**Who it is for**
- Small cargo operators: mountain huts, power-line crews, farms and island suppliers. They order from our catalogue and fly from wherever a van can stop.
- They need to lift tools, fuel and food where no road leads, without a helicopter.

**Product**
- A battery-electric, remotely flown multirotor cargo drone with folding arms.

**Goals**
- Payload 50 kg, slung or boxed below the body.
- 25 minutes of hover with full payload.
- At most 150 kg at take-off, cargo included.
- If one rotor stops, it must still land under control. If all lift is lost, it must not fall freely.

**Size**
- Ready to fly: within 4.5 x 4.5 m.
- Folded and standing in a van: within 1.8 x 1.8 m of floor and 1.4 m of height.
- Standing on the ground, it clears a cargo box 550 long, 450 wide and 550 mm high.

**Handling**
- Folding and battery changes by hand, without tools.
- Apart from the cargo, nothing that is taken off at each flight weighs over 20 kg.

**Cargo interface**
- Customers' boxes, winches and hooks bolt on with M5 screws, at a choice of heights.
- They need 24 V, 5 A and a CAN connection.

**Environment**
- Outdoors, -10 to 40 °C, rain and dust, IP55.
- Rough, uneven landing spots.

**Volume and cost**
- 120 aircraft a year.
- A middle-priced working machine. Cost matters, but after safety and payload. Tooling must pay back at this volume.
- Processes and suppliers are open.

## Design

**What 50 kg asks of the rotors**

I budget 75 kg for the aircraft with batteries. An estimate piece by piece, with a parachute, comes nearer 93 kg, and thicker legs and sealed housings will add about 4 kg, so I size everything for 147 kg at take-off.

Four rotors would be simpler, but when one stops nothing balances the rotor opposite. With six, the opposite one is idled and four carry on: 147 x 9.81 / 4 = 361 N each. In normal hover each lifts 147 x 9.81 / 6 = 240 N.

The rotors are 1,260 mm across. On a hexagon of 1,330 mm radius their discs pass 70 mm apart, and the aircraft covers 3.56 x 3.92 m. Hover is planned at 2,087 rpm and full speed at 2,700, so full thrust is 240.3 x (2,700 / 2,087)² = 402 N, 1.7 times the weight. Neighbouring rotors turn opposite ways, so their torques cancel.

**Motors without gears**

Hover takes about 3.4 kW a rotor from the batteries. With a tenth lost on the way, the shaft gets 3.06 kW, and 3,060 W / 218.5 rad/s = 14.0 N·m. A direct-drive outrunner with a stack of 28 mm lasts at 13 N·m and would run 8% over. Mine has 32 mm, for 13 x 32 / 28 = 14.9 N·m lasting and 28 N·m peak, and does this without a gearbox. Full thrust needs 14.0 x 1.67 = 23.4 N·m. The lasting margin at full load is only 6%, and 4% at the tail, where the packs' weight asks for 14.0 x 245 / 240 = 14.3 N·m. With one rotor out the pilot must land at once. Vanes under the bell's roof draw air through the stator.

Two sealed 6003 bearings sit in one bore, and a screwed retainer carries the lift into the lower one. The carbon blades are bought in balanced pairs. They swing on 12 mm sleeves between PTFE washers and fold by hand.

**Arms that thrust holds shut**

Arms that fold sideways need a lock that carries flight loads. Arms that fold upward are pushed open by thrust. Mine fold down, so thrust presses the upper joint faces together and the latch is loaded only when the rotor doesn't lift, by the arm's weight and by landing jolts.

Five arms break 700 mm from the centre. If all six did, the folded width would be 1.74 m, only 60 mm inside the van's limit. One side arm therefore breaks at 478 mm, and the width falls to 1.56 m. The price is a longer lever: 402 N x 0.852 m = 342 N·m against 253 N·m. That arm comes to rest on its skid after 87°, with its lamp about 34 mm above the floor.

The hinge pin lies 64.5 mm below the top edge of the faces, so the worst arm pulls it with at least 342 / 0.0645 = 5.3 kN. It is hardened 420 stainless, 8 mm across where the knuckle turns. A friction washer slows the arm's fall. The latch hook has 0.25 mm of play, which lets a parked arm droop about 0.2°.

The tubes are carbon, 49.8 mm outside and 46 inside. A side arm bends most where it leaves its socket: 402 N x 1.015 m = 408 N·m, over a section modulus of 3,300 mm³, gives 124 MPa. At full thrust an aluminium tube of this size would exceed its fatigue strength of about 97 MPa, and the 6 m of tube would weigh nearly 2 kg more.

**Two rings and a spar**

An upper ring holds arms and electronics; a lower ring carries the batteries. Corner arms enter milled 6061 nodes, which are bonded and bolted into extruded rails. A side arm would twist its thin rail, so both side tubes run on into a cross spar, and their moments meet there.

A ring milled from one plate would waste most of it. Extruded rails need little more than sawing and drilling, and their inner ribs give screws 5.8 mm of thread where the wall has 1.8. The lower ring is TIG welded, since it has many plain joints. Sheet parts are laser-cut.

**Batteries one person can lift**

A single battery would weigh 40 kg. Two packs of 19.8 kg slide in from the tail on acetal runners, plug themselves in, and are held by sprung plungers. They store 2 x 66.6 V x 72 Ah = 9.6 kWh. At 20.4 kW that is 28 minutes down to empty. With 60 Ah even an aircraft of 135 kg would be empty after 26.6 minutes, with no reserve for the landing.

The bay has room for 72 Ah only toward the tail, where the packs, 720 mm long, stand 42 mm out of the cage. There they would blind a radar altimeter, so it looks down from the nose. They also close in the payload socket, so its lead is plugged in before the packs. Their weight lies 60 mm toward the tail, for which each tail rotor lifts 5 N more. If one of the two stands still, the other lifts 39.6 x 9.81 x 0.06 / (2 x 1.152) = 10 N more.

**Legs over the cargo**

Four channel posts end 658 mm above the ground, with M5 clearance holes every 20 mm in height. The skids are 28 x 2 mm 6061 tube, leaning out 20°.

I take a landing at 3 g: 147 x 9.81 x 3 / 4 = 1,082 N a foot. Unbraced, each leg bends sideways with 1,082 N x 0.282 m = 305 N·m. Over 992 mm³ that is 307 MPa, beyond the alloy's yield. A cross brace 342 mm down the leg leaves a lever of 165 mm and 180 MPa. The legs also splay fore and aft. If the runner gives no help, a foot that bears at its outer end adds 1,082 N x 0.245 m = 265 N·m at the root. With the 87 N·m or so left sideways there, that makes 281 MPa, just past yield, so the legs must get thicker, and a drop test must decide. The braces stand 640 mm apart and leave the cargo its room.

The brace clamps are moulded in glass-filled nylon. At 480 pairs a year their tools are the hardest to pay back. I chose moulding because each clamp joins two tubes at a skew angle; whether the tools pay back against milled clamps has to be worked out before release.

**When all lift is lost**

A ballistic parachute rated for 150 kg sits over the centre, under a dome held by foam tape that tears. Its four bridle legs go to two beams on the cross spar. I take the opening pull as 5 g: 147 x 9.81 x 5 = 7.2 kN.

**Covers and weather**

Three ASA covers and the dome are vacuum formed. Injection tools of this size would never pay at 120 a year. The shapes need draft and rounded edges. Gaskets close sill and seams, and two pipes drain the dome's well below the deck. The motor drivers have cases of their own, bedded in sealant on the arms.

**Power and signals through the folds**

Each pack feeds the copper busbars through a current sensor and a 300 A fuse. Each arm has its own 125 A fuse and a pair of 8 AWG wires, which carry 3,400 / 66.6 = 51 A in hover. From the bay to the driver the cables run inside the tubes, and in flight only the short phase leads lie outside; two loose turns beyond each fold give the length that folding draws out. The pair is soldered into the driver, so changing a driver means parting the lugs in the bay and drawing the pair out. The packs' own switches are the main switch. A separate converter gives the payload 24 V, 6 A.

**Order of assembly**

1. Weld the lower ring with its cage posts; bolt on cargo posts and legs, then fit battery runners and stops.
2. Build the upper ring with its deck and electrics, and lower it on the posts.
3. Fit braces, spar and bridle beams, then bond in the inner tubes.
4. Hang each outer arm on its pin; add lamp, driver, motor and blades.
5. Connect the arms; fit top plate, parachute, covers and dome.
6. Slide in the packs.

**Check against the brief**

What must change below is still missing from the model that follows, and all of it holds up release.

- Payload 50 kg: met for thrust by calculation, at 1.7 times the weight. The motors hover only 6% below their lasting rating, and those at the tail 4%, so their heat is to be tested.
- 25 minutes: to be tested, above all at -10 °C. The 28 minutes on paper run the packs empty and leave 3 for the landing. Frost takes a tenth or more from a cold pack, so the packs are warmed in the van, and the flight controller doesn't arm until their thermistors read 15 °C.
- Take-off mass 150 kg: to be weighed. I estimate 143 kg, and 147 kg with the changes: 3 kg for legs, and a guessed 1.4 kg for leg mounts and housings. My own 75 kg budget is probably missed by 18 kg, and by 22 kg with the changes.
- One rotor out: 361 N needed, 371 N from a tail rotor left alone there, 402 N available; control, and how long the motors bear 14.0 x 371 / 240 = 21.6 N·m, to be tested. The four left can't hold heading and level at once, so the flight controller gives up heading and lands the aircraft turning. At 40 °C the air is 8% thinner than at 15 °C and leaves 402 x 288 / 313 = 370 N, too little, so full speed must rise to about 2,815 rpm; the blades are balanced to 3,200. Height thins the air further, and how high the mountain huts lie is still to be asked.
- All lift lost: parachute fitted; opening load and the dome's release to be tested. Missed below the height it needs to open: its maker must state that height, and the buyer must be asked whether it will do.
- Ready to fly: met, 3.56 x 3.92 m within 4.5 x 4.5 m.
- Folded: met, about 1.61 x 1.56 m and 1.19 m high, with the blades laid back along the arms; 1.8 x 1.8 m and 1.4 m are allowed.
- Cargo room: met, 640 mm between braces, about 530 between legs (520 with the thicker tube), 658 high, for a box of 550 x 450 x 550 mm.
- No tools: met, since latch levers, blades and battery plungers are worked by hand. 20 kg: to be weighed. The pack's 16.5 x 72 / 60 = 19.8 kg is only scaled up from one of 60 Ah, so a sample must go on the scales.
- Cargo interface: met, with M5 holes, 24 V at 6 A for the 5 A asked, and CAN.
- -10 to 40 °C: to be tested.
- IP55: intended for drivers and cased units, to be tested. Missed for the electronics bay, which is only roofed and drained, with lacquered boards. Its busbars, fuses and boards must get sealed housings, whose heat has to be worked out. Not shown for the motors, which draw in rain and dust with their air: they must be ordered with sealed windings and coated magnets, and tested so.
- Rough landings: missed. On uneven ground two feet may take it all, and 2 x 281 = 562 MPa bends the legs. They must be 40 x 3 mm tube, about 3 kg heavier, with spigots, mounts and brace clamps to match; three times the section modulus leaves 562 / 3 = 187 MPa. How the mounts and the thin cage rail take the 562 x 0.992 = 558 N·m at a leg's root has to be worked out first.
- 120 a year at a middle price: not shown. Pieces, labour and tools have to be costed, with the tools' payback at this volume.

design.py (build123d, millimetres) builds the pieces and their assembly, and ends with product, the parts list, where each made piece names the folder of its shop programs. Its other words: bodies: what moves as one, the first standing still; joins: how the copies of a body hold; joints: a tree, each at 0 in the pose drawn; stops: copies that meet at the end of a range; springs: their two ends; cables: drawn only; order: each copy with the way it comes from, and how far; show: about six seconds of the product at work; carries: the load of its use; yearly: how many are made in a year; spec: the ratings, loads, sizes and flows of such a product; drives: what moves each axis; tools: tool points with their payload; balances: it walks, flies, swims or balances; tolerances: datums, sizes and fits that matter, by piece. Part 1 of 4:

FILE: design.py
"""Heavy-lift cargo hexacopter: six folding arms, 50 kg of payload.

The nose is at -x. Heights in the airframe count from the plane of the arm tubes.
"""

import functools
import math
from collections import defaultdict
from contextlib import contextmanager

from build123d import *


# ---------------------------------------------------------------- sizes

# Layout
MOTOR_RADIUS = 1330
ARM_ANGLES = (30, 90, 150, 210, 270, 330)
CORNER_ANGLE, NEAR_ANGLE = 30, 270
FOLD_RADIUS, NEAR_FOLD_RADIUS = 700, 478
FOLD_RANGE, NEAR_FOLD_RANGE = 90, 87  # the near arm comes to rest on its skid
TUBE_BORE, TUBE_D, TUBE_ID = 50, 49.8, 46  # carbon tube 50 x 46, ground for a bond gap
PASSAGE_D = 42  # cable way behind each tube seat
LEAD = 0.5  # lead-in of seats and spigots
BLEND = 5.5  # inside corners that a cutter leaves
GRINDING_STOCK = 0.08

# Upper ring
RING_X, RING_Y, RING_W, RING_H = 378, 237, 30, 65
RING_TOP = RING_H / 2
RAIL_WALL, RIB_W, RIB_H = 1.8, 10, 4  # ribs inside the rails take the threads
SIDE_SEAM, END_SEAM = 262, 160
TONGUE_W, TONGUE_H, TONGUE_GAP, SIDE_TONGUE, END_TONGUE = 26, 53, 24, 60, 50  # bonded in the rails, and bolted
TONGUE_TAPER, TONGUE_LEAD = 5, 1.5
BOLT_Z = 20
NODE_SCREW_XS, END_BOLT_YS, SOCKET_BOLT_XS = (279, 307), (120, 145), (55, 80)
NODE_W, NODE_TIP, COLLAR_TIP, COLLAR_W, COLLAR_H, COLLAR_RIM, COLLAR_RECESS = 69, 512, 533, 62, 60, 3, 4
NODE_SEAT, NODE_PIN, NODE_WALL = 455, 480, 4  # tube seat and its pin screw
SOCKET_W, SOCKET_L, SOCKET_FLANGE_W, SOCKET_FLANGE_T, SOCKET_PIN = 64, 78, 186, 3.5, 42
SOCKET_HOLLOW_D = 12  # lightening holes
SPAR_D, SPAR_ID, SPAR_SEAT, SPAR_GLUE_HOLE, SPAR_WINDOW = 55, 49, 130, 170, (45, 76, 26)  # window: centre, length, height
RIVET_NUT_D, RIVET_NUT_L = 7, 12
BEAM_Y, BEAM_T, BEAM_REACH, BEAM_FOOT, BEAM_TAB_X, BEAM_TAB_W = 138, 6, 96, 45, 34, 10  # the bridle's beams
EYE_X, EYE_Z, EYE_D, EYE_LEAD, BRIDLE_D = 78, 14, 14, 2, 8
SHEET_SCREW_XS, SHEET_SCREW_Y = (30, 165), 70
DECK_T, TOP_T = 1.5, 1.5
DECK_Z, TOP_Z = -RING_TOP - DECK_T, RING_TOP + TOP_T

# Cage
CAGE_TOP, CAGE_H, CAGE_WALL, CAGE_BOLT_Z = -148, 35, 2, 9.5
CAGE_Z, CAGE_BOTTOM = CAGE_TOP - CAGE_H / 2, CAGE_TOP - CAGE_H
POST_X, POST_W, POST_D, POST_WALL, POST_BOTTOM = 225, 50, 25, 3, -335
POST_BOLT_XS = (POST_X - 12, POST_X + 12)
CARGO_PITCH_X, CARGO_PITCH_Z, CARGO_FIRST = 15, 20, 11
STRUT_X, STRUT_Y, STRUT_W, STRUT_D = 363, 202, 38, 30
STRUT_SPOTS = [(sx * STRUT_X, y) for sx in (1, -1) for y in (-STRUT_Y, 0, STRUT_Y)]
GUSSET_T, GUSSET_REACH, GUSSET_BOTTOM, GUSSET_BOLT_ZS = 3, 100, -263, (-205, -245)
BEARER_X = POST_X + POST_W / 2 + GUSSET_T + RING_W / 2
GUIDE_SPOTS = [(sx * BEARER_X, 0) for sx in (1, -1)]  # two more posts part the packs
SILL_W, SILL_T, SILL_Y = 20, 3, 247
SLEEVE_D, HEAD_WAY_D, NUT_WAY_D = 8, 11, 18  # crush sleeves, and ways for the tie bolts' heads and nuts
PACK_NOSE, PACK_TAIL, PACK_W, PACK_H, PACK_Y, PACK_SEAM = -300, 420, 160, 104.5, 101, -79
RUNNER_W, RUNNER_T, RUNNER_OFFSET, RUNNER_SINK = 20, 4, 55, 0.7
CUSHION_L, CUSHION_W, CUSHION_T, CUSHION_X, CUSHION_OFFSET = 100, 16, 8, 235, 60  # squeezed by a third
STOP_W, STOP_T, STOP_H, STOP_PITCH, STOP_PLAY = 56, 2.5, 30, 36, 0.8
PLUNGER_D, PLUNGER_PIN_D, PLUNGER_STROKE, PLUNGER_HEAD, PLUNGER_BUSH_D = 12, 6, 8, 6, 20  # each pack's lock

# Landing gear: a skid lies in a leaning plane, and its path is (along the body, down the plane, bend radius)
SKID_D, SKID_WALL, SKID_LEAN = 28, 2, 20
LEG_X, LEG_Y, LEG_Z = 210, 233, -204
SKID_PATH = [(LEG_X, 0), (LEG_X, 132, 210), (622, 825, 95), (283, 825, 210), (122, 695, 210)]
ARM_Z = -LEG_Z + SKID_PATH[2][1] * math.cos(math.radians(SKID_LEAN)) + SKID_D / 2
MOUNT_X0, MOUNT_X1, MOUNT_WALL, MOUNT_BOSS_W = 135, 289, 4, 32
SPIGOT_L, SPIGOT_PILOT_D, SPIGOT_PILOT_L, SPIGOT_THREAD_L, SPIGOT_HOLLOW_D, LEG_BOLT = 64, 14, 2.5, 23, 18, 35
ROOT_SCREW_GRIP, ROOT_SCREW_WAY_D = 9, 17  # an M10 screw draws each spigot against its seat
BRACE_D, BRACE_WALL, BRACE_DROP, BRACE_SETBACK = 30, 1.5, 342, 21
TEE_L, TEE_BRANCH, TEE_WALL, TEE_GAP, TEE_FLANGE = 80, 60, 3.5, 1, 4.5
TEE_BOSS_D, TEE_BOSS_H, TEE_PILOT = 9, 11.5, 3.4
PEG_AT, PEG_D, PEG_H = 42, 6, 2  # pegs in the tee take the brace's pull
TEE_SCREWS = [(along, side * 24) for along in (32, 52) for side in (1, -1)]

# Covers
COVER_Y, COVER_Z, COVER_TOP, COVER_WALL, COVER_DRAFT, COVER_EDGE = 246, 38, 160, 2.4, 3, 9
NOSE_X, TAIL_X, EAR_W, EAR_BLEND = 431, 461, 72, 40
NOSE_FACET, TAIL_FACET, BROW = ((511, 78), (431, 160)), ((530, 132), (497, 160)), ((427, 143), (413, 160))
COVER_SEAM, SEAM_GAP = 237, 3.5
VALLEY_DEPTH, PAD_RISE = 6, 5
VALLEY = [(-362, 92), (-280, 140), (-258, 206), (266, 206), (300, 150)]
PAD = [(74, 199), (186, 199), (230, 152)]
HUMP_PLAN, HUMP_SLOPE = [(240, 190), (364, 190), (470, 78)], 40
HUMP_SIDE = [(243, 154), (296, 181), (308, 197), (412, 197), (452, 160)]
WELL_R, WELL_Z, WELL_HOLE_R, WELL_SCREW_R = 198.5, 141, 165, 193.5
DRAIN_D, DRAIN_BORE, DRAIN_ANGLES, DRAIN_END, DRAIN_WAY_D = 6, 4, (108, 288), DECK_Z - 3, 10  # pipes empty the well under the deck
DOME_R, DOME_FLANGE_R, DOME_SHOULDER, DOME_TOP, DOME_WALL, DOME_TAPE = 183, 188, 166, 199, 2.2, 2
VENT_W, VENT_X, VENT_TOP, VENT_BOTTOM, VENT_SIDE, VENT_TICK, VENT_FOOT = 5, 110, 122, 58, 103, 84, 90
GASKET_T, GASKET_W, SEAM_GASKET_T = 6, 8, 5  # foam, before it is squeezed
LIMITER_D, SEALING_D = {4: 5.5, 6: 7.5}, {4: 8, 6: 11}  # sleeves that take the cover screws' preload, and rubber washers round them
SEALING_T, SEALING_GAP = 1, 0.8
BLOCK_X, BLOCK_Y, BLOCK_W, BLOCK_D, BLOCK_H = 442, 120, 30, 18, 20  # the tail cover is screwed on by two blocks at the back
TAB_Y, TAB_W, TAB_T, TAB_REACH, TAB_SEAT = 219, 16, 5, 12, 30  # and tucked under the centre cover by two tabs

# Fold joint, from the joint face and the tube's axis
FOLD_R, FOLD_INNER, FOLD_OUTER, FOLD_SEAT = 27.5, 73, 82, 10
HINGE_Z, HINGE_D, HINGE_HEAD_D, FORK_R, FORK_W, FORK_GAP, KNUCKLE_R, KNUCKLE_W = -37, 8, 12, 9, 28, 16, 8.5, 14
LAND_Z, FACE_RELIEF = 12, 0.3  # the outer half's joint face is relieved below its land, so that the halves meet only far from the hinge
HINGE_COLLAR_D, HINGE_COLLAR_T, HINGE_FLATS, HINGE_PROUD = 18, 3, 15, 4
KEEPER_T, KEEPER_W, KEEPER_PLAY = 6, 14, 0.2  # a shoulder on the fork lies against a flat of the pin's collar, so that folding can't unwind the nut
BUSH_D, BUSH_L, BUSH_FLANGE_D, BUSH_FLANGE_T = 10, 14.5, 15, 0.9  # its end centres the brake washer
HINGE_FILLET, HINGE_EDGE = 0.3, 0.1  # the pin's shoulder turns on the bush's flange, so its root, its edge and the bush's chamfer are kept small
BRAKE_T, CONE_D, CONE_BORE, CONE_H = 1, 14, 6.4, 1.7  # DIN 6796, drawn up to 5.5 kN: 15 N m of friction brakes the arm's fall and keeps it folded
LUG_L, LUG_W, LUG_Z, LUG_SCREW_Z, LUG_INSET = 16, 20, -37, -32, 9
SLIT_W, SLIT_SAW_D, SLIT_SAW_Z = 2, 50, -48
GLUE_HOLE_D, GLUE_HOLE_XS = 3, (28, 64)
DOWEL_D, DOWEL_L, DOWEL_X, DOWEL_HOLE = 3, 4, 46, 3.05  # clocks each tube in its sleeve
EAR_OUT, EAR_GAP, LATCH_PIN_D, LATCH_PIN_SEAT, LEVER_BORE = 22, 11, 5, 4.97, 5.1
CATCH, PIVOT, LATCH_RANGE, HOOK_PLAY = (-6, 37.5), (26, 36), 9, 0.25  # the catch is above the pivot, so that load draws the hook in
HOOK_X, PIN_POSITION = CATCH[0] - LATCH_PIN_D / 2 - HOOK_PLAY, 0.1  # the hook's play takes up what the pins' holes stray from the joint faces
LEVER_TOP, LEVER_T, LEVER_WEB, LEVER_NOSE, LEVER_TAIL = 49, 3.5, 10, -15, 104
SPRING_X, SPRING_D, SPRING_WIRE, SPRING_COILS, SPRING_FREE, SPRING_Z0, SPRING_Z1 = 72, 8, 0.8, 8, 25, 28.5, 46.5

# Motor pod, from the rotor's axis and the tube's axis
POD_X0, POD_X1, POD_R, POD_TOP, POD_W = -48, 42, 28, 30, 54
POD_LUG_W, POD_LUG_Z, POD_SCREW_Z, POD_SCREW_XS, LAMP_SCREW_X, LAMP_SCREW_HOLE = 18, -41, -34.5, (-38, -11, 16), 30, 4.1
POD_FOOT_W, POD_FOOT_Z, POD_FOOT_X, POD_NOTCH, POD_NOTCH_Z, POD_GUARD_X = 26, -45, -24, (26, 38), -31, 56
POD_SEAM_X, POD_SEAM_DEPTH, POD_SEAM_ANGLES, POD_SAW_D = 20, 1, (-40, 10), 63
BASE_SCREWS = [(sx * 21, sy * 21) for sx in (1, -1) for sy in (1, -1)]
BASE_R, BASE_T, BASE_PILOT_D, BASE_PILOT_H, BASE_TUBE_D, INLET_D = 49, 4, 44, 1.5, 42, 12
BEARING_ID, BEARING_OD, BEARING_W, BEARING_ZS = 17, 35, 10, (37, 65)  # 6003
JOURNAL_D, HOUSING_D = 17.005, 34.99  # k5 and M7: they take 12 um of the C3 bearings' 18 at -10 C
STATOR_R, STATOR_Z0, STATOR_Z1, STATOR_SLOTS, MAGNETS = 54.5, 45, 77, 36, 42
BELL_R, BELL_Z0, BELL_Z1, BELL_TOP, BELL_WEB, FLUX_WALL = 60, 42, 81, 90, 3.5, 2
BELL_CHAMFER, BELL_VENTS, BELL_VENT_R, BELL_VENT_D = (53, 84), 24, 53.5, 5
VANES, VANE_T, VANE_Z, VANE_R0, VANE_R1 = 12, 2, 82.2, 24, 52  # a fan under the bell's roof
FLANGE_D, FLANGE_T, PILOT_D, RETAINER_D, RETAINER_T = 38, 6, 14, 22, 5
PILOT_TOP, PILOT_HOLLOW_D, PILOT_HOLLOW_L = 121, 10, 32  # the pilot has the bell before the magnets reach the stator
HUB_Z0, HUB_Z1, CAP_Z0, CAP_Z1, HUB_R, HUB_END_R = 92, 101, 123, 131, 21, 17
CAP_WAIST, CAP_STEP, CAP_MIDDLE, CAP_NOTCH_R = 22, 2, (36, 17), 5
HUB_SCREWS = [(sx * 11, sy * 8) for sx in (1, -1) for sy in (1, -1)]
BLADE_PIVOT, BLADE_SLEEVE_D, BLADE_SLEEVE_BORE, PILLAR_X, PILLAR_D = 75, 12, 8.2, 52.5, 8
WASHER_D, WASHER_BORE, WASHER_T, THRUST_T = 35, 13, 1, 1.5  # PTFE on both faces of the root, and steel under the spring
DISC_D, DISC_BORE, DISC_T, DISC_H = 25, 12.2, 0.9, 1.2  # two DIN 2093 B in series, each pressed from 1.6: 700 N, and 0.6 left to flat
BLADE_RANGE = (119, 123)  # nose first and tail first, up to the hub's pillar
ROOT_R, ROOT_H = 18, CAP_Z0 - HUB_Z1 - 2 * WASHER_T - THRUST_T - 2 * DISC_H
BLADE_Z = HUB_Z1 + WASHER_T + ROOT_H / 2
BLADE_ROWS = [  # from the pivot: span, leading edge, trailing edge, thickness, pitch angle
    (4, 15, -15, 14, 0), (26, 17, -19, 13.5, 0), (50, 19, -42, 12.5, 11), (82, 20, -73, 11.5, 15), (115, 20, -86, 11, 15),
    (160, 20, -80, 10, 14), (250, 20, -64, 8.4, 12), (350, 20, -49, 6.8, 9.5), (460, 20, -34, 5.2, 7.5), (555, 19, -21, 3.4, 6.5)]
BLADE_CAMBER, BLADE_CONE, BLADE_EDGE = 0.04, 1.3, 0.8
LAMP_R, LAMP_X1, CROWN_R, CROWN_X1, LAMP_SPIGOT, LENS_D, LED_X, LENS_TIP = 27, 53, 23, 65, 22, 30, 53, 73
CROWN_NOTCHES, CROWN_DEPTH = 8, 7
LAMP_ROOM_D, LAMP_FLOOR, LAMP_LEAD_D, LENS_BORE, LENS_HOLLOW = 34, 3, 6, 25, 12

# Motor driver, in the pod's coordinates
CASE_X0, CASE_X1, CASE_NOSE, CASE_W, CASE_NOSE_W, CASE_Z0, CASE_Z1, CASE_CEILING = -198, -82, -63, 52, 42, 28, 58, 47.5
CASE_ROOM_W, CASE_WALL, CASE_RISE, CASE_EAR_T, CASE_PAD = 45, 3, 3, 9, (-133, -105)
FIN_X0, FIN_PITCH, FIN_GAP, FIN_DEPTH, FIN_COUNT = -184, 6, 3, 6, 8
STRAP_XS, STRAP_W, STRAP_T, STRAP_SCREW_Y, STRAP_EAR, STRAP_GAP = (-167, -115), 16, 1.5, 33.5, 40, 0.5
SADDLE_W, SADDLE_Z, CABLE_SLOT, GROMMET_WALL = 49, 19, (-172, 40, 26), 1.5  # slot: centre, length, width
DRIVER_X, DRIVER_L, DRIVER_W, BOARD_T, PAD_T = -140, 106, 42, 1.6, 0.5
DRIVER_SCREWS = [(sx * 49, sy * 17) for sx in (1, -1) for sy in (1, -1)]
DRIVER_Z = CASE_CEILING - PAD_T  # the board hangs with its parts downward
STAGE_X, PHASE_HOLE_XS, RELIEF_DEPTH, RELIEF_D = -19, (-2, 19.4, 40.8), 2.7, 8  # on the board: where the bridge begins, and its three outlets
BANK_X0, BANK_X1, BANK_BRIDGE, BANK_GAP, BANK_H, BANK_DROP, BANK_PIN = -27, 44, 11, 17, 12, 3, (-22.2, 9)  # the capacitors lie under the bridge, astride the phase leads
PHASE_HOLE, BANK_HOLE, NOSE_ROOM_W, NOSE_SCREW = 3.75, 2.8, 26, (-68, 44.5)
DRIVER_PADS = {"power": (-40, 0), "signal": (-40, -16), "lamp": (-49.3, 0)}
POWER_HOLE, POWER_PITCH = 4.8, 10.9  # the 8 AWG pair is soldered into the board
PHASE_D, PHASE_PITCH, PHASE_Z, PHASE_SOCKET_L, PHASE_PLUG_H, PHASE_PLUG_IN, PHASE_PLUG_OUT = 5, 7, 37.5, 18, 7, 10, 6

# Electrics
BAR_XS, BAR_W, BAR_T, INSULATOR_HS, LUG_T, LUG_REACH = (-177, -85), 20, 5, (25, 16), 2, 28  # plus and minus
ARM_TAPS, SMALL_TAPS = ((22, 45, 68), (33, 56, 79)), ((0,), (-11, 0, 11))  # plus and minus: tail, side and nose arms; converters
FUSE_PITCH, ARM_FUSE_PITCH, ARM_FUSE_T, FUSE_POST_H = 51, 30, 1, INSULATOR_HS[0] + BAR_T
BAR_TOPS = [h + BAR_T - RING_TOP for h in INSULATOR_HS]
GUARD_SPOTS, GUARD_T, GUARD_RIM = [(-109, 0), (-61, 80), (-61, -80)], 2, 8
DOCK_X, DOCK_W, DOCK_D, DOCK_H, SENSOR_X, HOLDER_X = -316.5, 44, 30, 62, -272, -225
SHROUD_L, SHROUD_W, SHROUD_ZS, DOCK_FLOAT = 15.5, 20, (-96, -50), 1.5
CONTACTS, CONTACT_T, CONTACT_L, CONTACT_PLAY = ((-61, 16), (-78, 12), (-90, 5)), 3, 12, 0.8  # plus, minus and data, one above the other: middle and height
TRAY_X, TRAY_PITCH, DAMPER_H = 125, 54, 15
HUB_BOARD_X, HUB_BOARD_L, HUB_BOARD_W, STANDOFF_D, STANDOFF_H = 250, 110, 80, 4.2, 12
HUB_BOARD_SCREWS = [(sx * 50, sy * 35) for sx in (1, -1) for sy in (1, -1)]
UNIT_Y, UNIT_PITCH, UNIT_XS = 138, 48, (125, 170)
ANTENNA_XS, RANGER, SWITCH, PAYLOAD_SOCKET = (-401, 412), (-415, 60), (420, -60), (330, 0)
AERIAL_SPOTS, AERIAL_D, AERIAL_L = [(-300, 0), (300, 0)], 8, 200  # they hang between the packs, and end under the cage
CHUTE_D, CHUTE_H, CHUTE_SCREW_R = 300, 128, 135
POWER_D, FEED_D, SIGNAL_D, WIRE_D, NECK_D = 6, 8, 4, 3, 12

PITCH = {3: 0.5, 4: 0.7, 5: 0.8, 6: 1, 8: 1.25, 10: 1.5, 12: 1.75}
CLEAR = {3: 3.4, 4: 4.5, 5: 5.5, 6: 6.6, 8: 9, 10: 11}
SINK = 2.24  # head of an ISO 10642 screw, in diameters
X, Y, Z = Vector(1, 0, 0), Vector(0, 1, 0), Vector(0, 0, 1)
UP = (Align.CENTER, Align.CENTER, Align.MIN)
SIDES = (1, -1)
QUADRANTS = [(sx, sy) for sx in SIDES for sy in SIDES]
CUT = Mode.SUBTRACT


# ---------------------------------------------------------------- features

def sin(angle):
    return math.sin(math.radians(angle))


def cos(angle):
    return math.cos(math.radians(angle))


def tan(angle):
    return math.tan(math.radians(angle))


def polar(r, angle, side=0):
    """The point r along a ray, and side to the left of it."""
    return r * cos(angle) - side * sin(angle), r * sin(angle) + side * cos(angle)


def both_sides(half):
    """An outline from its half on +y."""
    return half + [(p[0], -p[1], *p[2:]) for p in half[::-1] if p[1]]


def outline(corners):
    """A face through corners (u, v) or (u, v, radius)."""
    if sum(a[0] * b[1] - b[0] * a[1] for a, b in zip(corners, corners[1:] + corners[:1])) < 0:
        corners = corners[::-1]
    with BuildSketch() as sketch:
        Polygon(*[c[:2] for c in corners], align=None)
        for c in corners:
            if len(c) > 2:
                fillet(sketch.vertices().sort_by_distance((c[0], c[1], 0))[0], c[2])
    return sketch.sketch


def panel(u0, u1, v0, v1, radius=0):
    """A rectangle between two pairs of edges."""
    return outline([(u, v, radius) if radius else (u, v) for u, v in ((u0, v0), (u1, v0), (u1, v1), (u0, v1))])


def prism(face, plane, start, end, mode=Mode.ADD, taper=0):
    """Extrudes a face between two offsets of a plane."""
    extrude(plane.offset(start) * face, abs(end - start), dir=plane.z_dir * math.copysign(1, end - start), taper=taper, mode=mode)


def block(x0, x1, y0, y1, z0, z1, mode=Mode.ADD):
    with Locations(((x0 + x1) / 2, (y0 + y1) / 2, (z0 + z1) / 2)):
        Box(abs(x1 - x0), abs(y1 - y0), abs(z1 - z0), mode=mode)


def turned(corners, axis=Axis.Z, mode=Mode.ADD):
    """Revolves an outline of (radius, place along the axis)."""
    revolve(Plane(origin=(0, 0, 0), x_dir=(0, 1, 0), z_dir=Y.cross(axis.direction)) * outline(corners), axis, mode=mode)


def rod(at, along, d, length, mode=Mode.ADD):
    with Locations(Plane(at, z_dir=along)):
        Cylinder(d / 2, length, align=UP, mode=mode)


def hole(at, along, d, depth, lead=0):
    """A hole from at, with a 90 degree mouth if it has a lead."""
    rod(at, along, d, depth, CUT)
    if lead:
        with Locations(Plane(at, z_dir=along)):
            Cone(d / 2 + lead, d / 2, lead, align=UP, mode=CUT)


def tapped(at, along, d, depth):
    """A blind thread, drilled three pitches deeper."""
    hole(at, along, d, depth)
    hole(at, along, round(d - PITCH[d], 1), depth + 3 * PITCH[d])


def countersunk(at, along, d, depth):
    """A clearance hole for an ISO 10642 screw."""
    hole(at, along, CLEAR[d], depth, (SINK * d - CLEAR[d]) / 2)


def cut_beyond(origin, normal):
    """Takes away all that lies beyond a plane."""
    with Locations(Plane(origin, z_dir=normal)):
        Box(3000, 3000, 1000, align=UP, mode=CUT)


def sheet_screws():
    """Where deck and top plate are screwed to the rails."""
    return ([(sx * x, sy * (RING_Y - RING_W / 2)) for sx, sy in QUADRANTS for x in SHEET_SCREW_XS]
            + [(sx * (RING_X - RING_W / 2), sy * SHEET_SCREW_Y) for sx, sy in QUADRANTS])


# ---------------------------------------------------------------- upper ring

def rail_section(height, ribs):
    """The hollow extrusion of the rings, with a thread rib inside its top (1) or bottom (-1) wall."""
    with BuildSketch() as section:
        RectangleRounded(RING_W, height, 0.5)
        Rectangle(RING_W - 2 * RAIL_WALL, height - 2 * RAIL_WALL, mode=CUT)
        with Locations(*[(0, side * (height / 2 - RAIL_WALL - RIB_H / 2)) for side in ribs]):
            Rectangle(RIB_W, RIB_H)
    return section.sketch


def make_side_rail():
    """Along x, its outer wall at +y."""
    with BuildPart() as rail:
        prism(rail_section(RING_H, SIDES), Plane.YZ, -SIDE_SEAM, SIDE_SEAM)
        hole((0, RING_W / 2, 0), -Y, TUBE_BORE + 1, RING_W)
        for sx, sz in QUADRANTS:
            for x in POST_BOLT_XS:
                hole((sx * x, RING_W / 2, sz * BOLT_Z), -Y, CLEAR[5], RING_W)
            for x in SOCKET_BOLT_XS:
                hole((sx * x, RING_W / 2, sz * BOLT_Z), -Y, RIVET_NUT_D, RAIL_WALL, LEAD)
            for x in SHEET_SCREW_XS:
                hole((sx * x, 0, sz * RING_TOP), -sz * Z, 4, RAIL_WALL + RIB_H)
    return rail.part


def make_end_rail():
    """Along x, its outer wall at +y."""
    with BuildPart() as rail:
        prism(rail_section(RING_H, SIDES), Plane.YZ, -END_SEAM, END_SEAM)
        for sx, sz in QUADRANTS:
            for x in END_BOLT_YS:
                hole((sx * x, RING_W / 2, sz * BOLT_Z), -Y, CLEAR[5], RAIL_WALL)
            hole((sx * SHEET_SCREW_Y, 0, sz * RING_TOP), -sz * Z, 4, RAIL_WALL + RIB_H)
        hole((0, 0, -RING_TOP), Z, CLEAR[6], RAIL_WALL + RIB_H)
        hole((0, 0, RING_TOP), -Z, NUT_WAY_D, RAIL_WALL + RIB_H)
    return rail.part


def ear(side_y, end_x, width, tip):
    """Where a corner arm's socket leaves a side and an end: knee, outer tip, inner tip, root."""
    knee = (side_y - width / 2 * cos(CORNER_ANGLE)) / sin(CORNER_ANGLE)
    root = (end_x - width / 2 * sin(CORNER_ANGLE)) / cos(CORNER_ANGLE)
    return [polar(r, CORNER_ANGLE, side * width / 2) for r, side in ((knee, 1), (tip, 1), (tip, -1), (root, -1))]


def tongue(origin, way, length):
    """Forked, and tapered at its tip."""
    def taper(width):
        return outline(both_sides([(0, width / 2), (length - TONGUE_TAPER, width / 2), (length, width / 2 - TONGUE_LEAD)]))

    flank = Plane(origin, x_dir=way, z_dir=way.cross(Z))
    with BuildPart() as part:
        prism(taper(TONGUE_W), Plane(origin, x_dir=way, z_dir=Z), -RING_H, RING_H)
        prism(taper(TONGUE_H), flank, -RING_W, RING_W, Mode.INTERSECT)
        prism(panel(6, length + 12, -TONGUE_GAP / 2, TONGUE_GAP / 2, 9), flank, -RING_W, RING_W, CUT)
    return part.part


def make_corner_node():
    """The corner at +x, +y. It is the same upside down, so one piece serves all four."""
    inner_x, inner_y = RING_X - RING_W, RING_Y - RING_W
    knee, outer_tip, inner_tip, root = ear(RING_Y, RING_X, NODE_W, NODE_TIP)
    arm = Plane.XY.rotated((0, 0, CORNER_ANGLE))
    across = Plane(origin=(0, 0, 0), x_dir=arm.y_dir, z_dir=arm.x_dir)
    with BuildPart() as node:
        prism(outline([(SIDE_SEAM, inner_y), (SIDE_SEAM, RING_Y), (*knee, 30), outer_tip, inner_tip, (*root, 11),
                       (RING_X, END_SEAM), (inner_x, END_SEAM), (inner_x, inner_y, 11)]), Plane.XY, -RING_TOP, RING_TOP)
        prism(panel(-COLLAR_W / 2, COLLAR_W / 2, -COLLAR_H / 2, COLLAR_H / 2, 2), across, NODE_TIP, COLLAR_TIP)
        add(tongue((SIDE_SEAM, RING_Y - RING_W / 2, 0), -X, SIDE_TONGUE))
        add(tongue((RING_X - RING_W / 2, END_SEAM, 0), -Y, END_TONGUE))
        # A window behind the accessory screws, and stepped pockets beside the bore
        prism(panel(SIDE_SEAM + 5, NODE_SCREW_XS[1] + 13, inner_y + NODE_WALL, RING_Y - NODE_WALL, 5.5), Plane.XY, -RING_TOP, RING_TOP, CUT)
        for side, sz in QUADRANTS:
            for inner, floor in ((11, 26), (20, 19.5)):
                prism(panel(430, NODE_TIP - 3, side * inner, side * (NODE_W / 2 - 3), 5.5), arm, sz * floor, sz * RING_TOP, CUT)
        mouth = COLLAR_TIP - COLLAR_RECESS
        prism(panel(COLLAR_RIM - COLLAR_W / 2, COLLAR_W / 2 - COLLAR_RIM, COLLAR_RIM - COLLAR_H / 2, COLLAR_H / 2 - COLLAR_RIM, 3), across, mouth, COLLAR_TIP, CUT)
        hole(arm.x_dir * mouth, -arm.x_dir, TUBE_BORE, mouth - NODE_SEAT, LEAD)
        hole(arm.x_dir * NODE_SEAT, -arm.x_dir, PASSAGE_D, 90)
        for spot in ((STRUT_X, STRUT_Y), polar(NODE_PIN, CORNER_ANGLE)):
            hole((*spot, RING_TOP), -Z, 6, RING_H)
        for sz in SIDES:
            for x in POST_BOLT_XS:
                hole((x, RING_Y, sz * BOLT_Z), -Y, CLEAR[5], RING_W)
            for x in NODE_SCREW_XS:
                hole((x, RING_Y, sz * BOLT_Z), -Y, 5, NODE_WALL)
            for y in END_BOLT_YS:
                tapped((RING_X - (RING_W - TONGUE_W) / 2, y, sz * BOLT_Z), -X, 5, 10)
    return node.part


def make_side_socket():
    """Along x from the rail's outer face."""
    with BuildPart() as socket:
        block(0, SOCKET_FLANGE_T, -SOCKET_FLANGE_W / 2, SOCKET_FLANGE_W / 2, -RING_TOP, RING_TOP)
        block(0, SOCKET_L, -SOCKET_W / 2, SOCKET_W / 2, -RING_TOP, RING_TOP)
        hole((SOCKET_L, 0, 0), -X, TUBE_BORE, SOCKET_L, LEAD)
        hole((SOCKET_PIN, 0, RING_TOP), -Z, 6, RING_TOP)
        for sy, sz in QUADRANTS:
            hole((0, sy * 23.5, sz * 24), X, SOCKET_HOLLOW_D, SOCKET_L - 8)
            for y in SOCKET_BOLT_XS:
                hole((0, sy * y, sz * BOLT_Z), X, CLEAR[5], SOCKET_FLANGE_T)
    return socket.part


def make_bridle_beam():
    """In x and z. It is bonded on the cross spar and stands in the deck; it carries the parachute's shelf, and takes two legs of its bridle."""
    with BuildPart() as beam:
        prism(outline([(sx * x, *rest) for sx in SIDES for x, *rest in [(BEAM_FOOT, -RING_TOP, 5), (BEAM_REACH, -2, 10), (BEAM_REACH, RING_TOP, 10)][::sx]]), Plane.XY, 0, BEAM_T)
        hole((0, 0, 0), Z, SPAR_D + 0.2, BEAM_T)
        for sx in SIDES:
            block(sx * BEAM_TAB_X - BEAM_TAB_W / 2, sx * BEAM_TAB_X + BEAM_TAB_W / 2, DECK_Z, -RING_TOP, 0, BEAM_T)
            hole((sx * 48, 2, 0), Z, 22, BEAM_T)
            for z, way in ((0, Z), (BEAM_T, -Z)):
                hole((sx * EYE_X, EYE_Z, z), way, EYE_D, BEAM_T / 2, EYE_LEAD)
    return beam.part


SPAR_L = 2 * (RING_Y - RING_W) - 1


def make_cross_spar():
    """Carries the moment of the two side arms from one tube to the other. Along x."""
    at, length, height = SPAR_WINDOW
    with BuildPart() as spar:
        rod((-SPAR_L / 2, 0, 0), X, SPAR_D, SPAR_L)
        hole((-SPAR_L / 2, 0, 0), X, SPAR_ID, SPAR_L)
        for sx in SIDES:
            hole((sx * SPAR_L / 2, 0, 0), -sx * X, TUBE_BORE, SPAR_L / 2 - SPAR_SEAT, 2 * LEAD)
            hole((sx * SPAR_GLUE_HOLE, 0, 0), Z, GLUE_HOLE_D, SPAR_D)
            prism(panel(sx * at - length / 2, sx * at + length / 2, -height / 2, height / 2, 10), Plane.XZ, -SPAR_D, SPAR_D, CUT)
    return spar.part


BAR_SPOTS = [[(x, sy * PACK_Y) for sy in SIDES] for x in BAR_XS]
FEED_SPOTS = [(x - FUSE_PITCH, y) for x, y in BAR_SPOTS[0]]
ARM_FUSE_SPOTS = [(BAR_XS[0] + ARM_FUSE_PITCH, sy * y) for y in ARM_TAPS[0] for sy in SIDES]
INSULATORS = {  # diameter, height, thread and its depth; places
    "Plus insulator": ((20, INSULATOR_HS[0], 6, 10), BAR_SPOTS[0]), "Minus insulator": ((20, INSULATOR_HS[1], 6, 7), BAR_SPOTS[1]),
    "Feed insulator": ((20, FUSE_POST_H, 6, 10), FEED_SPOTS), "Small insulator": ((16, FUSE_POST_H, 5, 10), ARM_FUSE_SPOTS + GUARD_SPOTS)}
DRAIN_SPOTS = [polar(WELL_SCREW_R, angle) for angle in DRAIN_ANGLES]
DAMPER_SPOTS = [(TRAY_X + sx * TRAY_PITCH / 2, sy * TRAY_PITCH / 2) for sx, sy in QUADRANTS]
UNIT_SPOTS = [(x, sy * UNIT_Y) for sy in SIDES for x in UNIT_XS[::sy]]  # two converters for 12 V, one for 24 V, and the radio
RADIO_X = UNIT_SPOTS[3][0]
UNIT_HOLES = [(0, s * UNIT_PITCH / 2) for s in SIDES]
DECK_SCREWS = (DAMPER_SPOTS + [(x, y + v) for x, y in UNIT_SPOTS for _, v in UNIT_HOLES]
               + [(DOCK_X, sy * PACK_Y + s * (DOCK_W / 2 + 7)) for sy, s in QUADRANTS] + [(SENSOR_X + s * 6, sy * PACK_Y) for sy, s in QUADRANTS]
               + [(HOLDER_X + s * 12, 0) for s in SIDES])


def make_deck():
    """The floor of the electronics bay."""
    with BuildPart() as deck:
        prism(panel(-RING_X + 1, RING_X - 1, -RING_Y + 1, RING_Y - 1, 6), Plane.XY, 0, DECK_T)
        for sx, sy in QUADRANTS:
            prism(panel(sx * (POST_X - POST_W / 2 - 1), sx * (POST_X + POST_W / 2 + 1), sy * (RING_Y - RING_W - POST_D - 1), sy * (RING_Y - RING_W + 1), 1), Plane.XY, 0, DECK_T, CUT)
            with Locations((sx * BEAM_TAB_X, sy * BEAM_Y)):
                Box(BEAM_TAB_W + 0.4, BEAM_T + 0.4, DECK_T, align=UP, mode=CUT)
        for sy in SIDES:
            prism(panel(DOCK_X - DOCK_D / 2 - 0.5, DOCK_X + DOCK_D / 2 + SHROUD_L + 0.5, sy * PACK_Y - DOCK_W / 2 - 0.5, sy * PACK_Y + DOCK_W / 2 + 0.5, 1), Plane.XY, 0, DECK_T, CUT)
        for spots, d in ((sheet_screws(), CLEAR[4]), (STRUT_SPOTS + GUIDE_SPOTS, CLEAR[6]), (DECK_SCREWS, CLEAR[3]), ([PAYLOAD_SOCKET, *AERIAL_SPOTS], NECK_D + 0.3),
                         *((spots, CLEAR[size[2]]) for size, spots in INSULATORS.values()), (DRAIN_SPOTS, DRAIN_WAY_D), ([(HUB_BOARD_X + x, y) for x, y in HUB_BOARD_SCREWS], STANDOFF_D)):
            with Locations(*spots):
                Cylinder(d / 2, DECK_T, align=UP, mode=CUT)
    return deck.part


def cover_plan(inset, corner=0):
    """The covers' outline at their lower edge."""
    width, tip = EAR_W - 2 * inset, COLLAR_TIP - inset
    round_off = (corner,) if corner else ()
    nose, tail = ear(COVER_Y - inset, NOSE_X - inset, width, NODE_TIP - inset), ear(COVER_Y - inset, TAIL_X - inset, width, tip)
    tail_tip = polar(tip, CORNER_ANGLE, (tip * cos(CORNER_ANGLE) - TAIL_X + inset) / sin(CORNER_ANGLE))
    return outline(both_sides([(-nose[3][0], nose[3][1], 25 + inset), *[(-x, y, *round_off) for x, y in nose[2:0:-1]], (-nose[0][0], nose[0][1], EAR_BLEND + inset),
                               (*tail[0], EAR_BLEND + inset), (*tail[1], *round_off), (*tail_tip, *round_off)]))


WELL_SPOTS = [polar(WELL_SCREW_R, 45 + 90 * k) for k in range(4)]
CHUTE_SPOTS = [polar(CHUTE_SCREW_R, 45 + 90 * k) for k in range(4)]
ANTENNA_SCREWS = [(x, s * 12) for x in ANTENNA_XS for s in SIDES]
RANGER_SCREWS = [(RANGER[0], RANGER[1] + s * 16) for s in SIDES]


def make_top_plate():
    """The covers' sill, and the parachute's shelf."""
    with BuildPart() as plate:
        prism(cover_plan(0.5, 6), Plane.XY, 0, TOP_T)
        hole((0, 0, 0), Z, 2 * CHUTE_SCREW_R - 30, TOP_T)
        for sx in SIDES:
            prism(outline(both_sides([(sx * 156, RING_Y - RING_W, 15), (sx * (RING_X - RING_W), RING_Y - RING_W, 15)])), Plane.XY, 0, TOP_T, CUT)
        for sy in SIDES:
            prism(panel(-110, 110, sy * CHUTE_D / 2, sy * (RING_Y - RING_W), 15), Plane.XY, 0, TOP_T, CUT)
        for sx, sy in QUADRANTS:  # ways for the bridle
            prism(panel(sx * (EYE_X - BRIDLE_D), sx * (EYE_X + BRIDLE_D), sy * (BEAM_Y - 14), sy * CHUTE_D * 0.6, 6), Plane.XY, 0, TOP_T, CUT)
        for spots, d in ((sheet_screws() + WELL_SPOTS + [(BLOCK_X, sy * BLOCK_Y) for sy in SIDES], CLEAR[4]), (CHUTE_SPOTS, CLEAR[5]), (ANTENNA_SCREWS + RANGER_SCREWS, CLEAR[3]),
                         ([(-STRUT_X, sy * STRUT_Y) for sy in SIDES], CLEAR[6]), ([SWITCH], NECK_D + 0.3), ([RANGER], 8)):
            with Locations(*spots):
                Cylinder(d / 2, TOP_T, align=UP, mode=CUT)
    return plate.part


# ---------------------------------------------------------------- cage

RUNNER_YS = [sy * PACK_Y + s * RUNNER_OFFSET for sy, s in QUADRANTS]
STOP_YS = [sy * PACK_Y + s * STOP_PITCH / 2 for sy, s in QUADRANTS]


def mitre(half_length):
    for sx in SIDES:
        cut_beyond((sx * half_length, RING_W / 2, 0), (sx, -1, 0))


def make_cage_side_rail():
    """Along x, its outer wall at +y."""
    with BuildPart() as rail:
        block(-RING_X, RING_X, -RING_W / 2, RING_W / 2, -CAGE_H / 2, CAGE_H / 2)
        block(-RING_X, RING_X, CAGE_WALL - RING_W / 2, RING_W / 2 - CAGE_WALL, CAGE_WALL - CAGE_H / 2, CAGE_H / 2 - CAGE_WALL, CUT)
        mitre(RING_X)
        for sx, sz in QUADRANTS:
            for x in POST_BOLT_XS:
                hole((sx * x, RING_W / 2, sz * CAGE_BOLT_Z), -Y, CLEAR[5], RING_W)
                hole((sx * x, RING_W / 2, sz * CAGE_BOLT_Z), -Y, SLEEVE_D + 0.2, CAGE_WALL)
    return rail.part


def make_cage_end_rail():
    """Along x, its outer wall at +y."""
    with BuildPart() as rail:
        prism(rail_section(CAGE_H, (1,)), Plane.YZ, -RING_Y, RING_Y)
        mitre(RING_Y)
        for x in (-STRUT_Y, 0, STRUT_Y):
            hole((x, 0, CAGE_H / 2), -Z, CLEAR[6], RAIL_WALL + RIB_H)
            hole((x, 0, -CAGE_H / 2), Z, HEAD_WAY_D, RAIL_WALL)
        for spots, d in ((RUNNER_YS, 4), (STOP_YS, 5)):
            for x in spots:
                hole((x, 0, CAGE_H / 2), -Z, d, RAIL_WALL + RIB_H)
    return rail.part


def make_bearer():
    with BuildPart() as bearer:
        prism(rail_section(CAGE_H, (1,)), Plane.YZ, RING_W - RING_Y, RING_Y - RING_W)
        for x in RUNNER_YS:
            hole((x, 0, CAGE_H / 2), -Z, 4, RAIL_WALL + RIB_H)
        hole((0, 0, CAGE_H / 2), -Z, CLEAR[6], RAIL_WALL + RIB_H)
        hole((0, 0, -CAGE_H / 2), Z, HEAD_WAY_D, RAIL_WALL)
        for sx in SIDES:  # for the plungers' bushes; in the nose bearer they stay empty
            hole((sx * PACK_Y, 0, -CAGE_H / 2), Z, PLUNGER_BUSH_D + 0.25, CAGE_H)
    return bearer.part


def make_plunger_bush():
    """Welded through both walls of the tail bearer."""
    with BuildPart() as bush:
        rod((0, 0, 0), Z, PLUNGER_BUSH_D, CAGE_H)
        hole((0, 0, 0), Z, PLUNGER_D, CAGE_H)
    return bush.part


def make_cage_sill():
    with BuildPart() as sill:
        block(1 - MOUNT_X0, MOUNT_X0 - 1, -SILL_W / 2, SILL_W / 2, 0, SILL_T)
    return sill.part


GUSSET_BOLT_Y = RING_Y - RING_W - POST_D / 2 - 1.5


def make_gusset():
    """Drawn in the airframe's y and z."""
    edge = RING_Y - RING_W - 1
    with BuildPart() as gusset:
        prism(outline([(edge, CAGE_TOP - 8, 2), (GUSSET_REACH, CAGE_TOP - 8, 2), (GUSSET_REACH, CAGE_BOTTOM - 14, 4), (edge - POST_D, GUSSET_BOTTOM, 4), (edge, GUSSET_BOTTOM, 2)]), Plane.XY, 0, GUSSET_T)
        for z in GUSSET_BOLT_ZS:
            hole((GUSSET_BOLT_Y, z, 0), Z, CLEAR[5], GUSSET_T)
    return gusset.part


def make_cargo_post():
    """A channel with its back at y = 0, at the airframe's heights."""
    with BuildPart() as post:
        block(-POST_W / 2, POST_W / 2, 0, POST_D, POST_BOTTOM, RING_TOP - 0.5)
        block(POST_WALL - POST_W / 2, POST_W / 2 - POST_WALL, POST_WALL, POST_D, POST_BOTTOM, RING_TOP, CUT)
        for x in POST_BOLT_XS:
            for z in (BOLT_Z, -BOLT_Z, CAGE_Z + CAGE_BOLT_Z, CAGE_Z - CAGE_BOLT_Z):
                hole((x - POST_X, 0, z), Y, CLEAR[5], POST_WALL)
        for column in (-1, 0, 1):
            for row in range(5):
                hole((column * CARGO_PITCH_X, 0, POST_BOTTOM + CARGO_FIRST + row * CARGO_PITCH_Z), Y, CLEAR[5], POST_WALL)
        for z in GUSSET_BOLT_ZS:
            hole((-POST_W / 2, RING_Y - RING_W - GUSSET_BOLT_Y, z), X, CLEAR[5], POST_W)
    return post.part


def strut_section():
    """A hollow extrusion with a port for the tie bolt."""
    with BuildSketch() as section:
        RectangleRounded(STRUT_D, STRUT_W, 2)
        RectangleRounded(STRUT_D - 3, STRUT_W - 3, 0.5, mode=CUT)
        Rectangle(STRUT_D - 1, 1.5)
        Circle(CLEAR[6] / 2 + 1.7)
        Circle(CLEAR[6] / 2, mode=CUT)
    return section.sketch


def make_cage_post():
    with BuildPart() as post:
        prism(strut_section(), Plane.XY, 0, DECK_Z - CAGE_TOP)
    return post.part


RUNNER_XS = [sx * x for sx in SIDES for x in (BEARER_X, RING_X - RING_W / 2)]


def make_battery_runner():
    with BuildPart() as runner:
        block(1 - RING_X, RING_X - 1, -RUNNER_W / 2, RUNNER_W / 2, 0, RUNNER_T)
        for x in RUNNER_XS:
            hole((x, 0, RUNNER_T), -Z, CLEAR[4], RUNNER_T, (SINK * 4 - CLEAR[4]) / 2 + RUNNER_SINK)
    return runner.part


def make_pack_cushion():
    """Under the deck, beside a post or rail; it holds a pack down on its runners."""
    with BuildPart() as cushion:
        prism(panel(-CUSHION_L / 2, CUSHION_L / 2, -CUSHION_W / 2, CUSHION_W / 2, 4), Plane.XY, 0, CUSHION_T)
    return cushion.part


STOP_REACH = RING_X - RING_W / 2 + PACK_NOSE - STOP_PLAY


def make_battery_stop():
    """From its screws, the lip toward -x."""
    with BuildPart() as stop:
        prism(outline([(12, 0), (12, STOP_T), (STOP_T - STOP_REACH, STOP_T, STOP_T), (STOP_T - STOP_REACH, STOP_H), (-STOP_REACH, STOP_H), (-STOP_REACH, 0, 2 * STOP_T)]), Plane.XZ, -STOP_W / 2, STOP_W / 2)
        for sy in SIDES:
            hole((0, sy * STOP_PITCH / 2, 0), Z, CLEAR[5], STOP_T)
    return stop.part


# ---------------------------------------------------------------- landing gear

LEG_DOWN = Vector(0, sin(SKID_LEAN), -cos(SKID_LEAN))


MOUNT_FLOOR = CAGE_BOTTOM - SILL_T - 1


def mount_section():
    """The leg mounts' extrusion, in y and z: an angle with a sloping seat under it."""
    inner = RING_Y - RING_W + 0.5
    seat = [(y, LEG_Z + (y - LEG_Y) * tan(SKID_LEAN)) for y in (SILL_Y, LEG_Y - SKID_D / 2 - 1)]
    return outline([(inner, CAGE_BOTTOM), (RING_Y, CAGE_BOTTOM), (RING_Y, CAGE_TOP), (RING_Y + MOUNT_WALL, CAGE_TOP, 1), (RING_Y + MOUNT_WALL, CAGE_BOTTOM, 1), (SILL_Y, CAGE_BOTTOM), *seat, (inner, seat[1][1], 3)])


def make_leg_mount():
    """Wraps the cage rail at +x, +y."""
    with BuildPart() as mount:
        prism(mount_section(), Plane.YZ, MOUNT_X0, MOUNT_X1)
        for end, boss in ((MOUNT_X0, LEG_X - MOUNT_BOSS_W / 2), (MOUNT_X1, LEG_X + MOUNT_BOSS_W / 2)):
            block(end, boss, 0, SILL_Y, POST_BOTTOM, MOUNT_FLOOR, CUT)
        seat = Vector(LEG_X, LEG_Y, LEG_Z)
        hole(seat, -LEG_DOWN, SPIGOT_PILOT_D, SPIGOT_PILOT_L + 0.5, LEAD)
        hole(seat, -LEG_DOWN, CLEAR[10], ROOT_SCREW_GRIP)
        hole(seat - LEG_DOWN * ROOT_SCREW_GRIP, -LEG_DOWN, ROOT_SCREW_WAY_D, CAGE_H / 2)
        for x in POST_BOLT_XS:
            for sz in SIDES:
                hole((x, RING_Y, CAGE_Z + sz * CAGE_BOLT_Z), Y, CLEAR[5], MOUNT_WALL)
    return mount.part


def make_leg_mount_mirrored():
    with BuildPart() as mount:
        add(mirror(make_leg_mount(), Plane.YZ, mode=Mode.PRIVATE))
    return mount.part


def make_leg_spigot():
    """Its shoulder, at z = 0, is drawn against the leg mount."""
    pilot, peg = SPIGOT_PILOT_D / 2 - 0.03, SKID_D / 2 - SKID_WALL - 0.15
    with BuildPart() as spigot:
        turned([(0, -SPIGOT_PILOT_L), (pilot - LEAD, -SPIGOT_PILOT_L), (pilot, LEAD - SPIGOT_PILOT_L), (pilot, 0), (peg, 0), (peg, SPIGOT_L - 1), (peg - 1, SPIGOT_L), (0, SPIGOT_L)])
        tapped((0, 0, -SPIGOT_PILOT_L), Z, 10, SPIGOT_PILOT_L + SPIGOT_THREAD_L)
        hole((0, 0, SPIGOT_L), -Z, SPIGOT_HOLLOW_D, SPIGOT_L - LEG_BOLT - 11)
        hole((-SKID_D / 2, 0, LEG_BOLT), X, CLEAR[5], SKID_D)
    return spigot.part


def skid_corners():
    return SKID_PATH + [(-p[0], *p[1:]) for p in SKID_PATH[::-1]]


def make_skid():
    """Flat in x and y, its legs pointing down +y."""
    with BuildPart() as skid:
        with BuildLine() as path:
            Polyline(*[p[:2] for p in skid_corners()])
            for x, y, radius in skid_corners()[1:-1]:
                fillet(path.vertices().sort_by_distance((x, y, 0))[0], radius)
        with BuildSketch(Plane((LEG_X, 0, 0), z_dir=Y)):
            Circle(SKID_D / 2)
            Circle(SKID_D / 2 - SKID_WALL, mode=CUT)
        sweep(path=path.wire())
        hole((-LEG_X - SKID_D, LEG_BOLT, 0), X, CLEAR[5], 2 * (LEG_X + SKID_D))
    return skid.part


LEG_SPLAY = (SKID_PATH[2][0] - LEG_X) / (SKID_PATH[2][1] - SKID_PATH[1][1])
LEG_WAY = (X * LEG_SPLAY + LEG_DOWN).normalized()

TEE_AT = Vector(LEG_X + LEG_SPLAY * (BRACE_DROP - SKID_PATH[1][1]), LEG_Y, LEG_Z) + LEG_DOWN * BRACE_DROP
TEE_ANGLE = LEG_WAY.get_angle(-Y)
BRACE_L = round(2 * (TEE_AT.Y - BRACE_SETBACK))


def make_brace():
    with BuildPart() as brace:
        rod((0, -BRACE_L / 2, 0), Y, BRACE_D, BRACE_L)
        hole((0, -BRACE_L / 2, 0), Y, BRACE_D - 2 * BRACE_WALL, BRACE_L)
        for sy in SIDES:
            hole((0, sy * (TEE_AT.Y - PEG_AT), -BRACE_D / 2), Z, PEG_D + 0.5, BRACE_D)
    return brace.part


def tee_tubes(wall, past=0):
    """Leg along x and brace, each thickened by wall."""
    branch = Vector(*polar(1, TEE_ANGLE))
    with BuildPart() as tubes:
        rod((-TEE_L / 2 - past, 0, 0), X, SKID_D + 2 * wall, TEE_L + 2 * past)
        with BuildPart():
            rod((0, 0, 0), branch, BRACE_D + 2 * wall, TEE_BRANCH + past)
            cut_beyond((0, 4 - wall, 0), Z * tan(3) - Y)
    return tubes.part


def tee_hollow(past):
    """The room for both tubes, less the peg."""
    with BuildPart() as hollow:
        add(tee_tubes(0, past))
        hole((*polar(PEG_AT, TEE_ANGLE), BRACE_D / 2 - PEG_H), Z, PEG_D, 2 * PEG_H)
    return hollow.part


def tee_half():
    """Half of the clamp between leg and brace, above its parting."""
    reach, wing = TEE_BRANCH - 1, TEE_SCREWS[0][1] + 7
    root = [(polar(0, TEE_ANGLE, s * wing)[0] + (SKID_D / 2 - polar(0, TEE_ANGLE, s * wing)[1]) / tan(TEE_ANGLE), SKID_D / 2) for s in SIDES]
    with BuildPart() as half:
        add(tee_tubes(TEE_WALL, 2))
        prism(outline([root[0], (*polar(reach, TEE_ANGLE, wing), 7), (*polar(reach, TEE_ANGLE, -wing), 7), root[1]]), Plane.XY, TEE_GAP / 2, TEE_GAP / 2 + TEE_FLANGE, taper=2)
        block(-4, 4, -SKID_D / 2 - TEE_WALL, -SKID_D / 2, 0, TEE_GAP / 2 + 2.8)  # land for the gate
        add(tee_hollow(5), mode=CUT)
        cut_beyond((0, 0, TEE_GAP / 2), -Z)
        for way, at in ((X, TEE_L / 2), (-X, TEE_L / 2), (Vector(*polar(1, TEE_ANGLE)), TEE_BRANCH)):
            cut_beyond(way * at, way + Z * tan(2))
    return half.part


TEE_SPOTS = [polar(along, TEE_ANGLE, side) for along, side in TEE_SCREWS]


def make_tee_cap():
    with BuildPart() as cap:
        add(tee_half())
        for x, y in TEE_SPOTS:
            hole((x, y, 0), Z, CLEAR[4], 2 * TEE_FLANGE)
    return cap.part


def make_tee_body():
    """The other half, with bosses for thread-forming screws."""
    with BuildPart() as body:
        add(mirror(tee_half(), Plane.XZ, mode=Mode.PRIVATE))
        for x, y in TEE_SPOTS:
            with Locations((x, -y, TEE_GAP / 2)):
                Cone(TEE_BOSS_D / 2 + 0.2, TEE_BOSS_D / 2, TEE_BOSS_H, align=UP)
                Cone(TEE_PILOT / 2 - 0.12, TEE_PILOT / 2, TEE_BOSS_H, align=UP, mode=CUT)
    return body.part


# ---------------------------------------------------------------- covers

def slope_cut(line, angle, inset):
    """A facet through two points (distance along a ray, height), moved in by inset."""
    (r0, z0), (r1, z1) = line
    normal = Vector(*polar(z1 - z0, angle), r0 - r1).normalized()
    cut_beyond(Vector(*polar(r0, angle), z0) - normal * inset, normal)


def inset_face(corners, inset):
    face = outline(corners)
    return offset(face, -inset, kind=Kind.INTERSECTION, mode=Mode.PRIVATE) if inset else face


@functools.cache
def cover_body(inset, past=0):
    """Nose, centre and tail as one solid; with an inset, the room inside, which runs past the lower edge."""
    top, floor, shift = COVER_TOP - inset, COVER_TOP - VALLEY_DEPTH - inset, inset * tan(22.5)
    with BuildPart() as hump:
        prism(inset_face(both_sides(HUMP_PLAN), inset * (1 / cos(HUMP_SLOPE) - tan(HUMP_SLOPE))), Plane.XY, floor - 1, floor + 50, taper=HUMP_SLOPE)
        prism(inset_face([(HUMP_SIDE[0][0], 130), *HUMP_SIDE, (HUMP_SIDE[-1][0], 130)], inset), Plane.XZ, -COVER_Y, COVER_Y, Mode.INTERSECT)
    with BuildPart() as body:
        prism(cover_plan(inset - past * tan(COVER_DRAFT)), Plane.XY, COVER_Z - past, top, taper=COVER_DRAFT)
        for sy in SIDES:
            slope_cut(NOSE_FACET, 180 + sy * CORNER_ANGLE, inset)
            slope_cut(TAIL_FACET, sy * CORNER_ANGLE, inset)
        slope_cut(BROW, 180, inset)
        creases = [e for e in body.edges() if e.center().Z > COVER_Z + 1 and (pair := [f for f in body.faces() if any(e.is_same(k) for k in f.edges())])
                   and pair[0].normal_at(e @ 0.5).get_angle(pair[1].normal_at(e @ 0.5)) > 5]
        fillet(creases, COVER_EDGE - inset * 0.9)
        prism(inset_face(both_sides(VALLEY), -shift), Plane.XY, top, floor, CUT, taper=45)
        for sx in SIDES:
            prism(inset_face(both_sides([(sx * x, y) for x, y in PAD]), shift), Plane.XY, floor, floor + PAD_RISE, taper=45)
        add(hump.part)
        turned([(0, WELL_Z - inset), (WELL_R + 0.9 * inset, WELL_Z - inset), (WELL_R + 1 + 0.97 * inset, WELL_Z + 10 - inset / 3), (WELL_R + 7 + 1.15 * inset, COVER_TOP + 1), (0, COVER_TOP + 1)], mode=CUT)
    return body.part


def cover_room():
    return cover_body(COVER_WALL, 8)


def cover_shell(x0, x1):
    """The skin between two stations."""
    add(cover_body(0))
    add(cover_room(), mode=CUT)
    block(x0, x1, -2 * COVER_Y, 2 * COVER_Y, 0, 2 * COVER_TOP, Mode.INTERSECT)


def make_nose_cover():
    with BuildPart() as cover:
        cover_shell(-COLLAR_TIP, -COVER_SEAM - SEAM_GAP / 2)
        for sy in SIDES:
            hole((-STRUT_X, sy * STRUT_Y, COVER_TOP), -Z, LIMITER_D[6] + 0.3, 2 * COVER_WALL)
    return cover.part


VENT_LINES = [[(-VENT_X, VENT_TOP), (VENT_X, VENT_TOP)], [(0, VENT_TOP), (0, VENT_TICK)],
              *([(sx * VENT_X, VENT_SIDE), (sx * VENT_X, VENT_BOTTOM), (sx * VENT_FOOT, VENT_BOTTOM)] for sx in SIDES)]


def vent_slots():
    """The slots in each flank, in x and z."""
    with BuildSketch() as slots:
        for line in VENT_LINES:
            for a, b in zip(line, line[1:]):
                SlotCenterPoint((Vector(a) + Vector(b)) / 2, b, VENT_W)
    return slots.sketch


def make_centre_cover():
    with BuildPart() as cover:
        cover_shell(SEAM_GAP / 2 - COVER_SEAM, COVER_SEAM - SEAM_GAP / 2)
        hole((0, 0, COVER_TOP), -Z, 2 * WELL_HOLE_R, 40)  # the parachute leaves here
        for x, y in WELL_SPOTS:
            hole((x, y, WELL_Z), -Z, LIMITER_D[4] + 0.3, 2 * COVER_WALL)
        for x, y in DRAIN_SPOTS:
            hole((x, y, WELL_Z), -Z, DRAIN_D + 0.1, 2 * COVER_WALL)
        for sy in SIDES:
            prism(vent_slots(), Plane.XZ, sy * (COVER_Y - 12), sy * (COVER_Y + 1), CUT)
    return cover.part


def make_tail_cover():
    with BuildPart() as cover:
        cover_shell(COVER_SEAM + SEAM_GAP / 2, COLLAR_TIP)
    return cover.part


DOME_Z = WELL_Z + DOME_TAPE
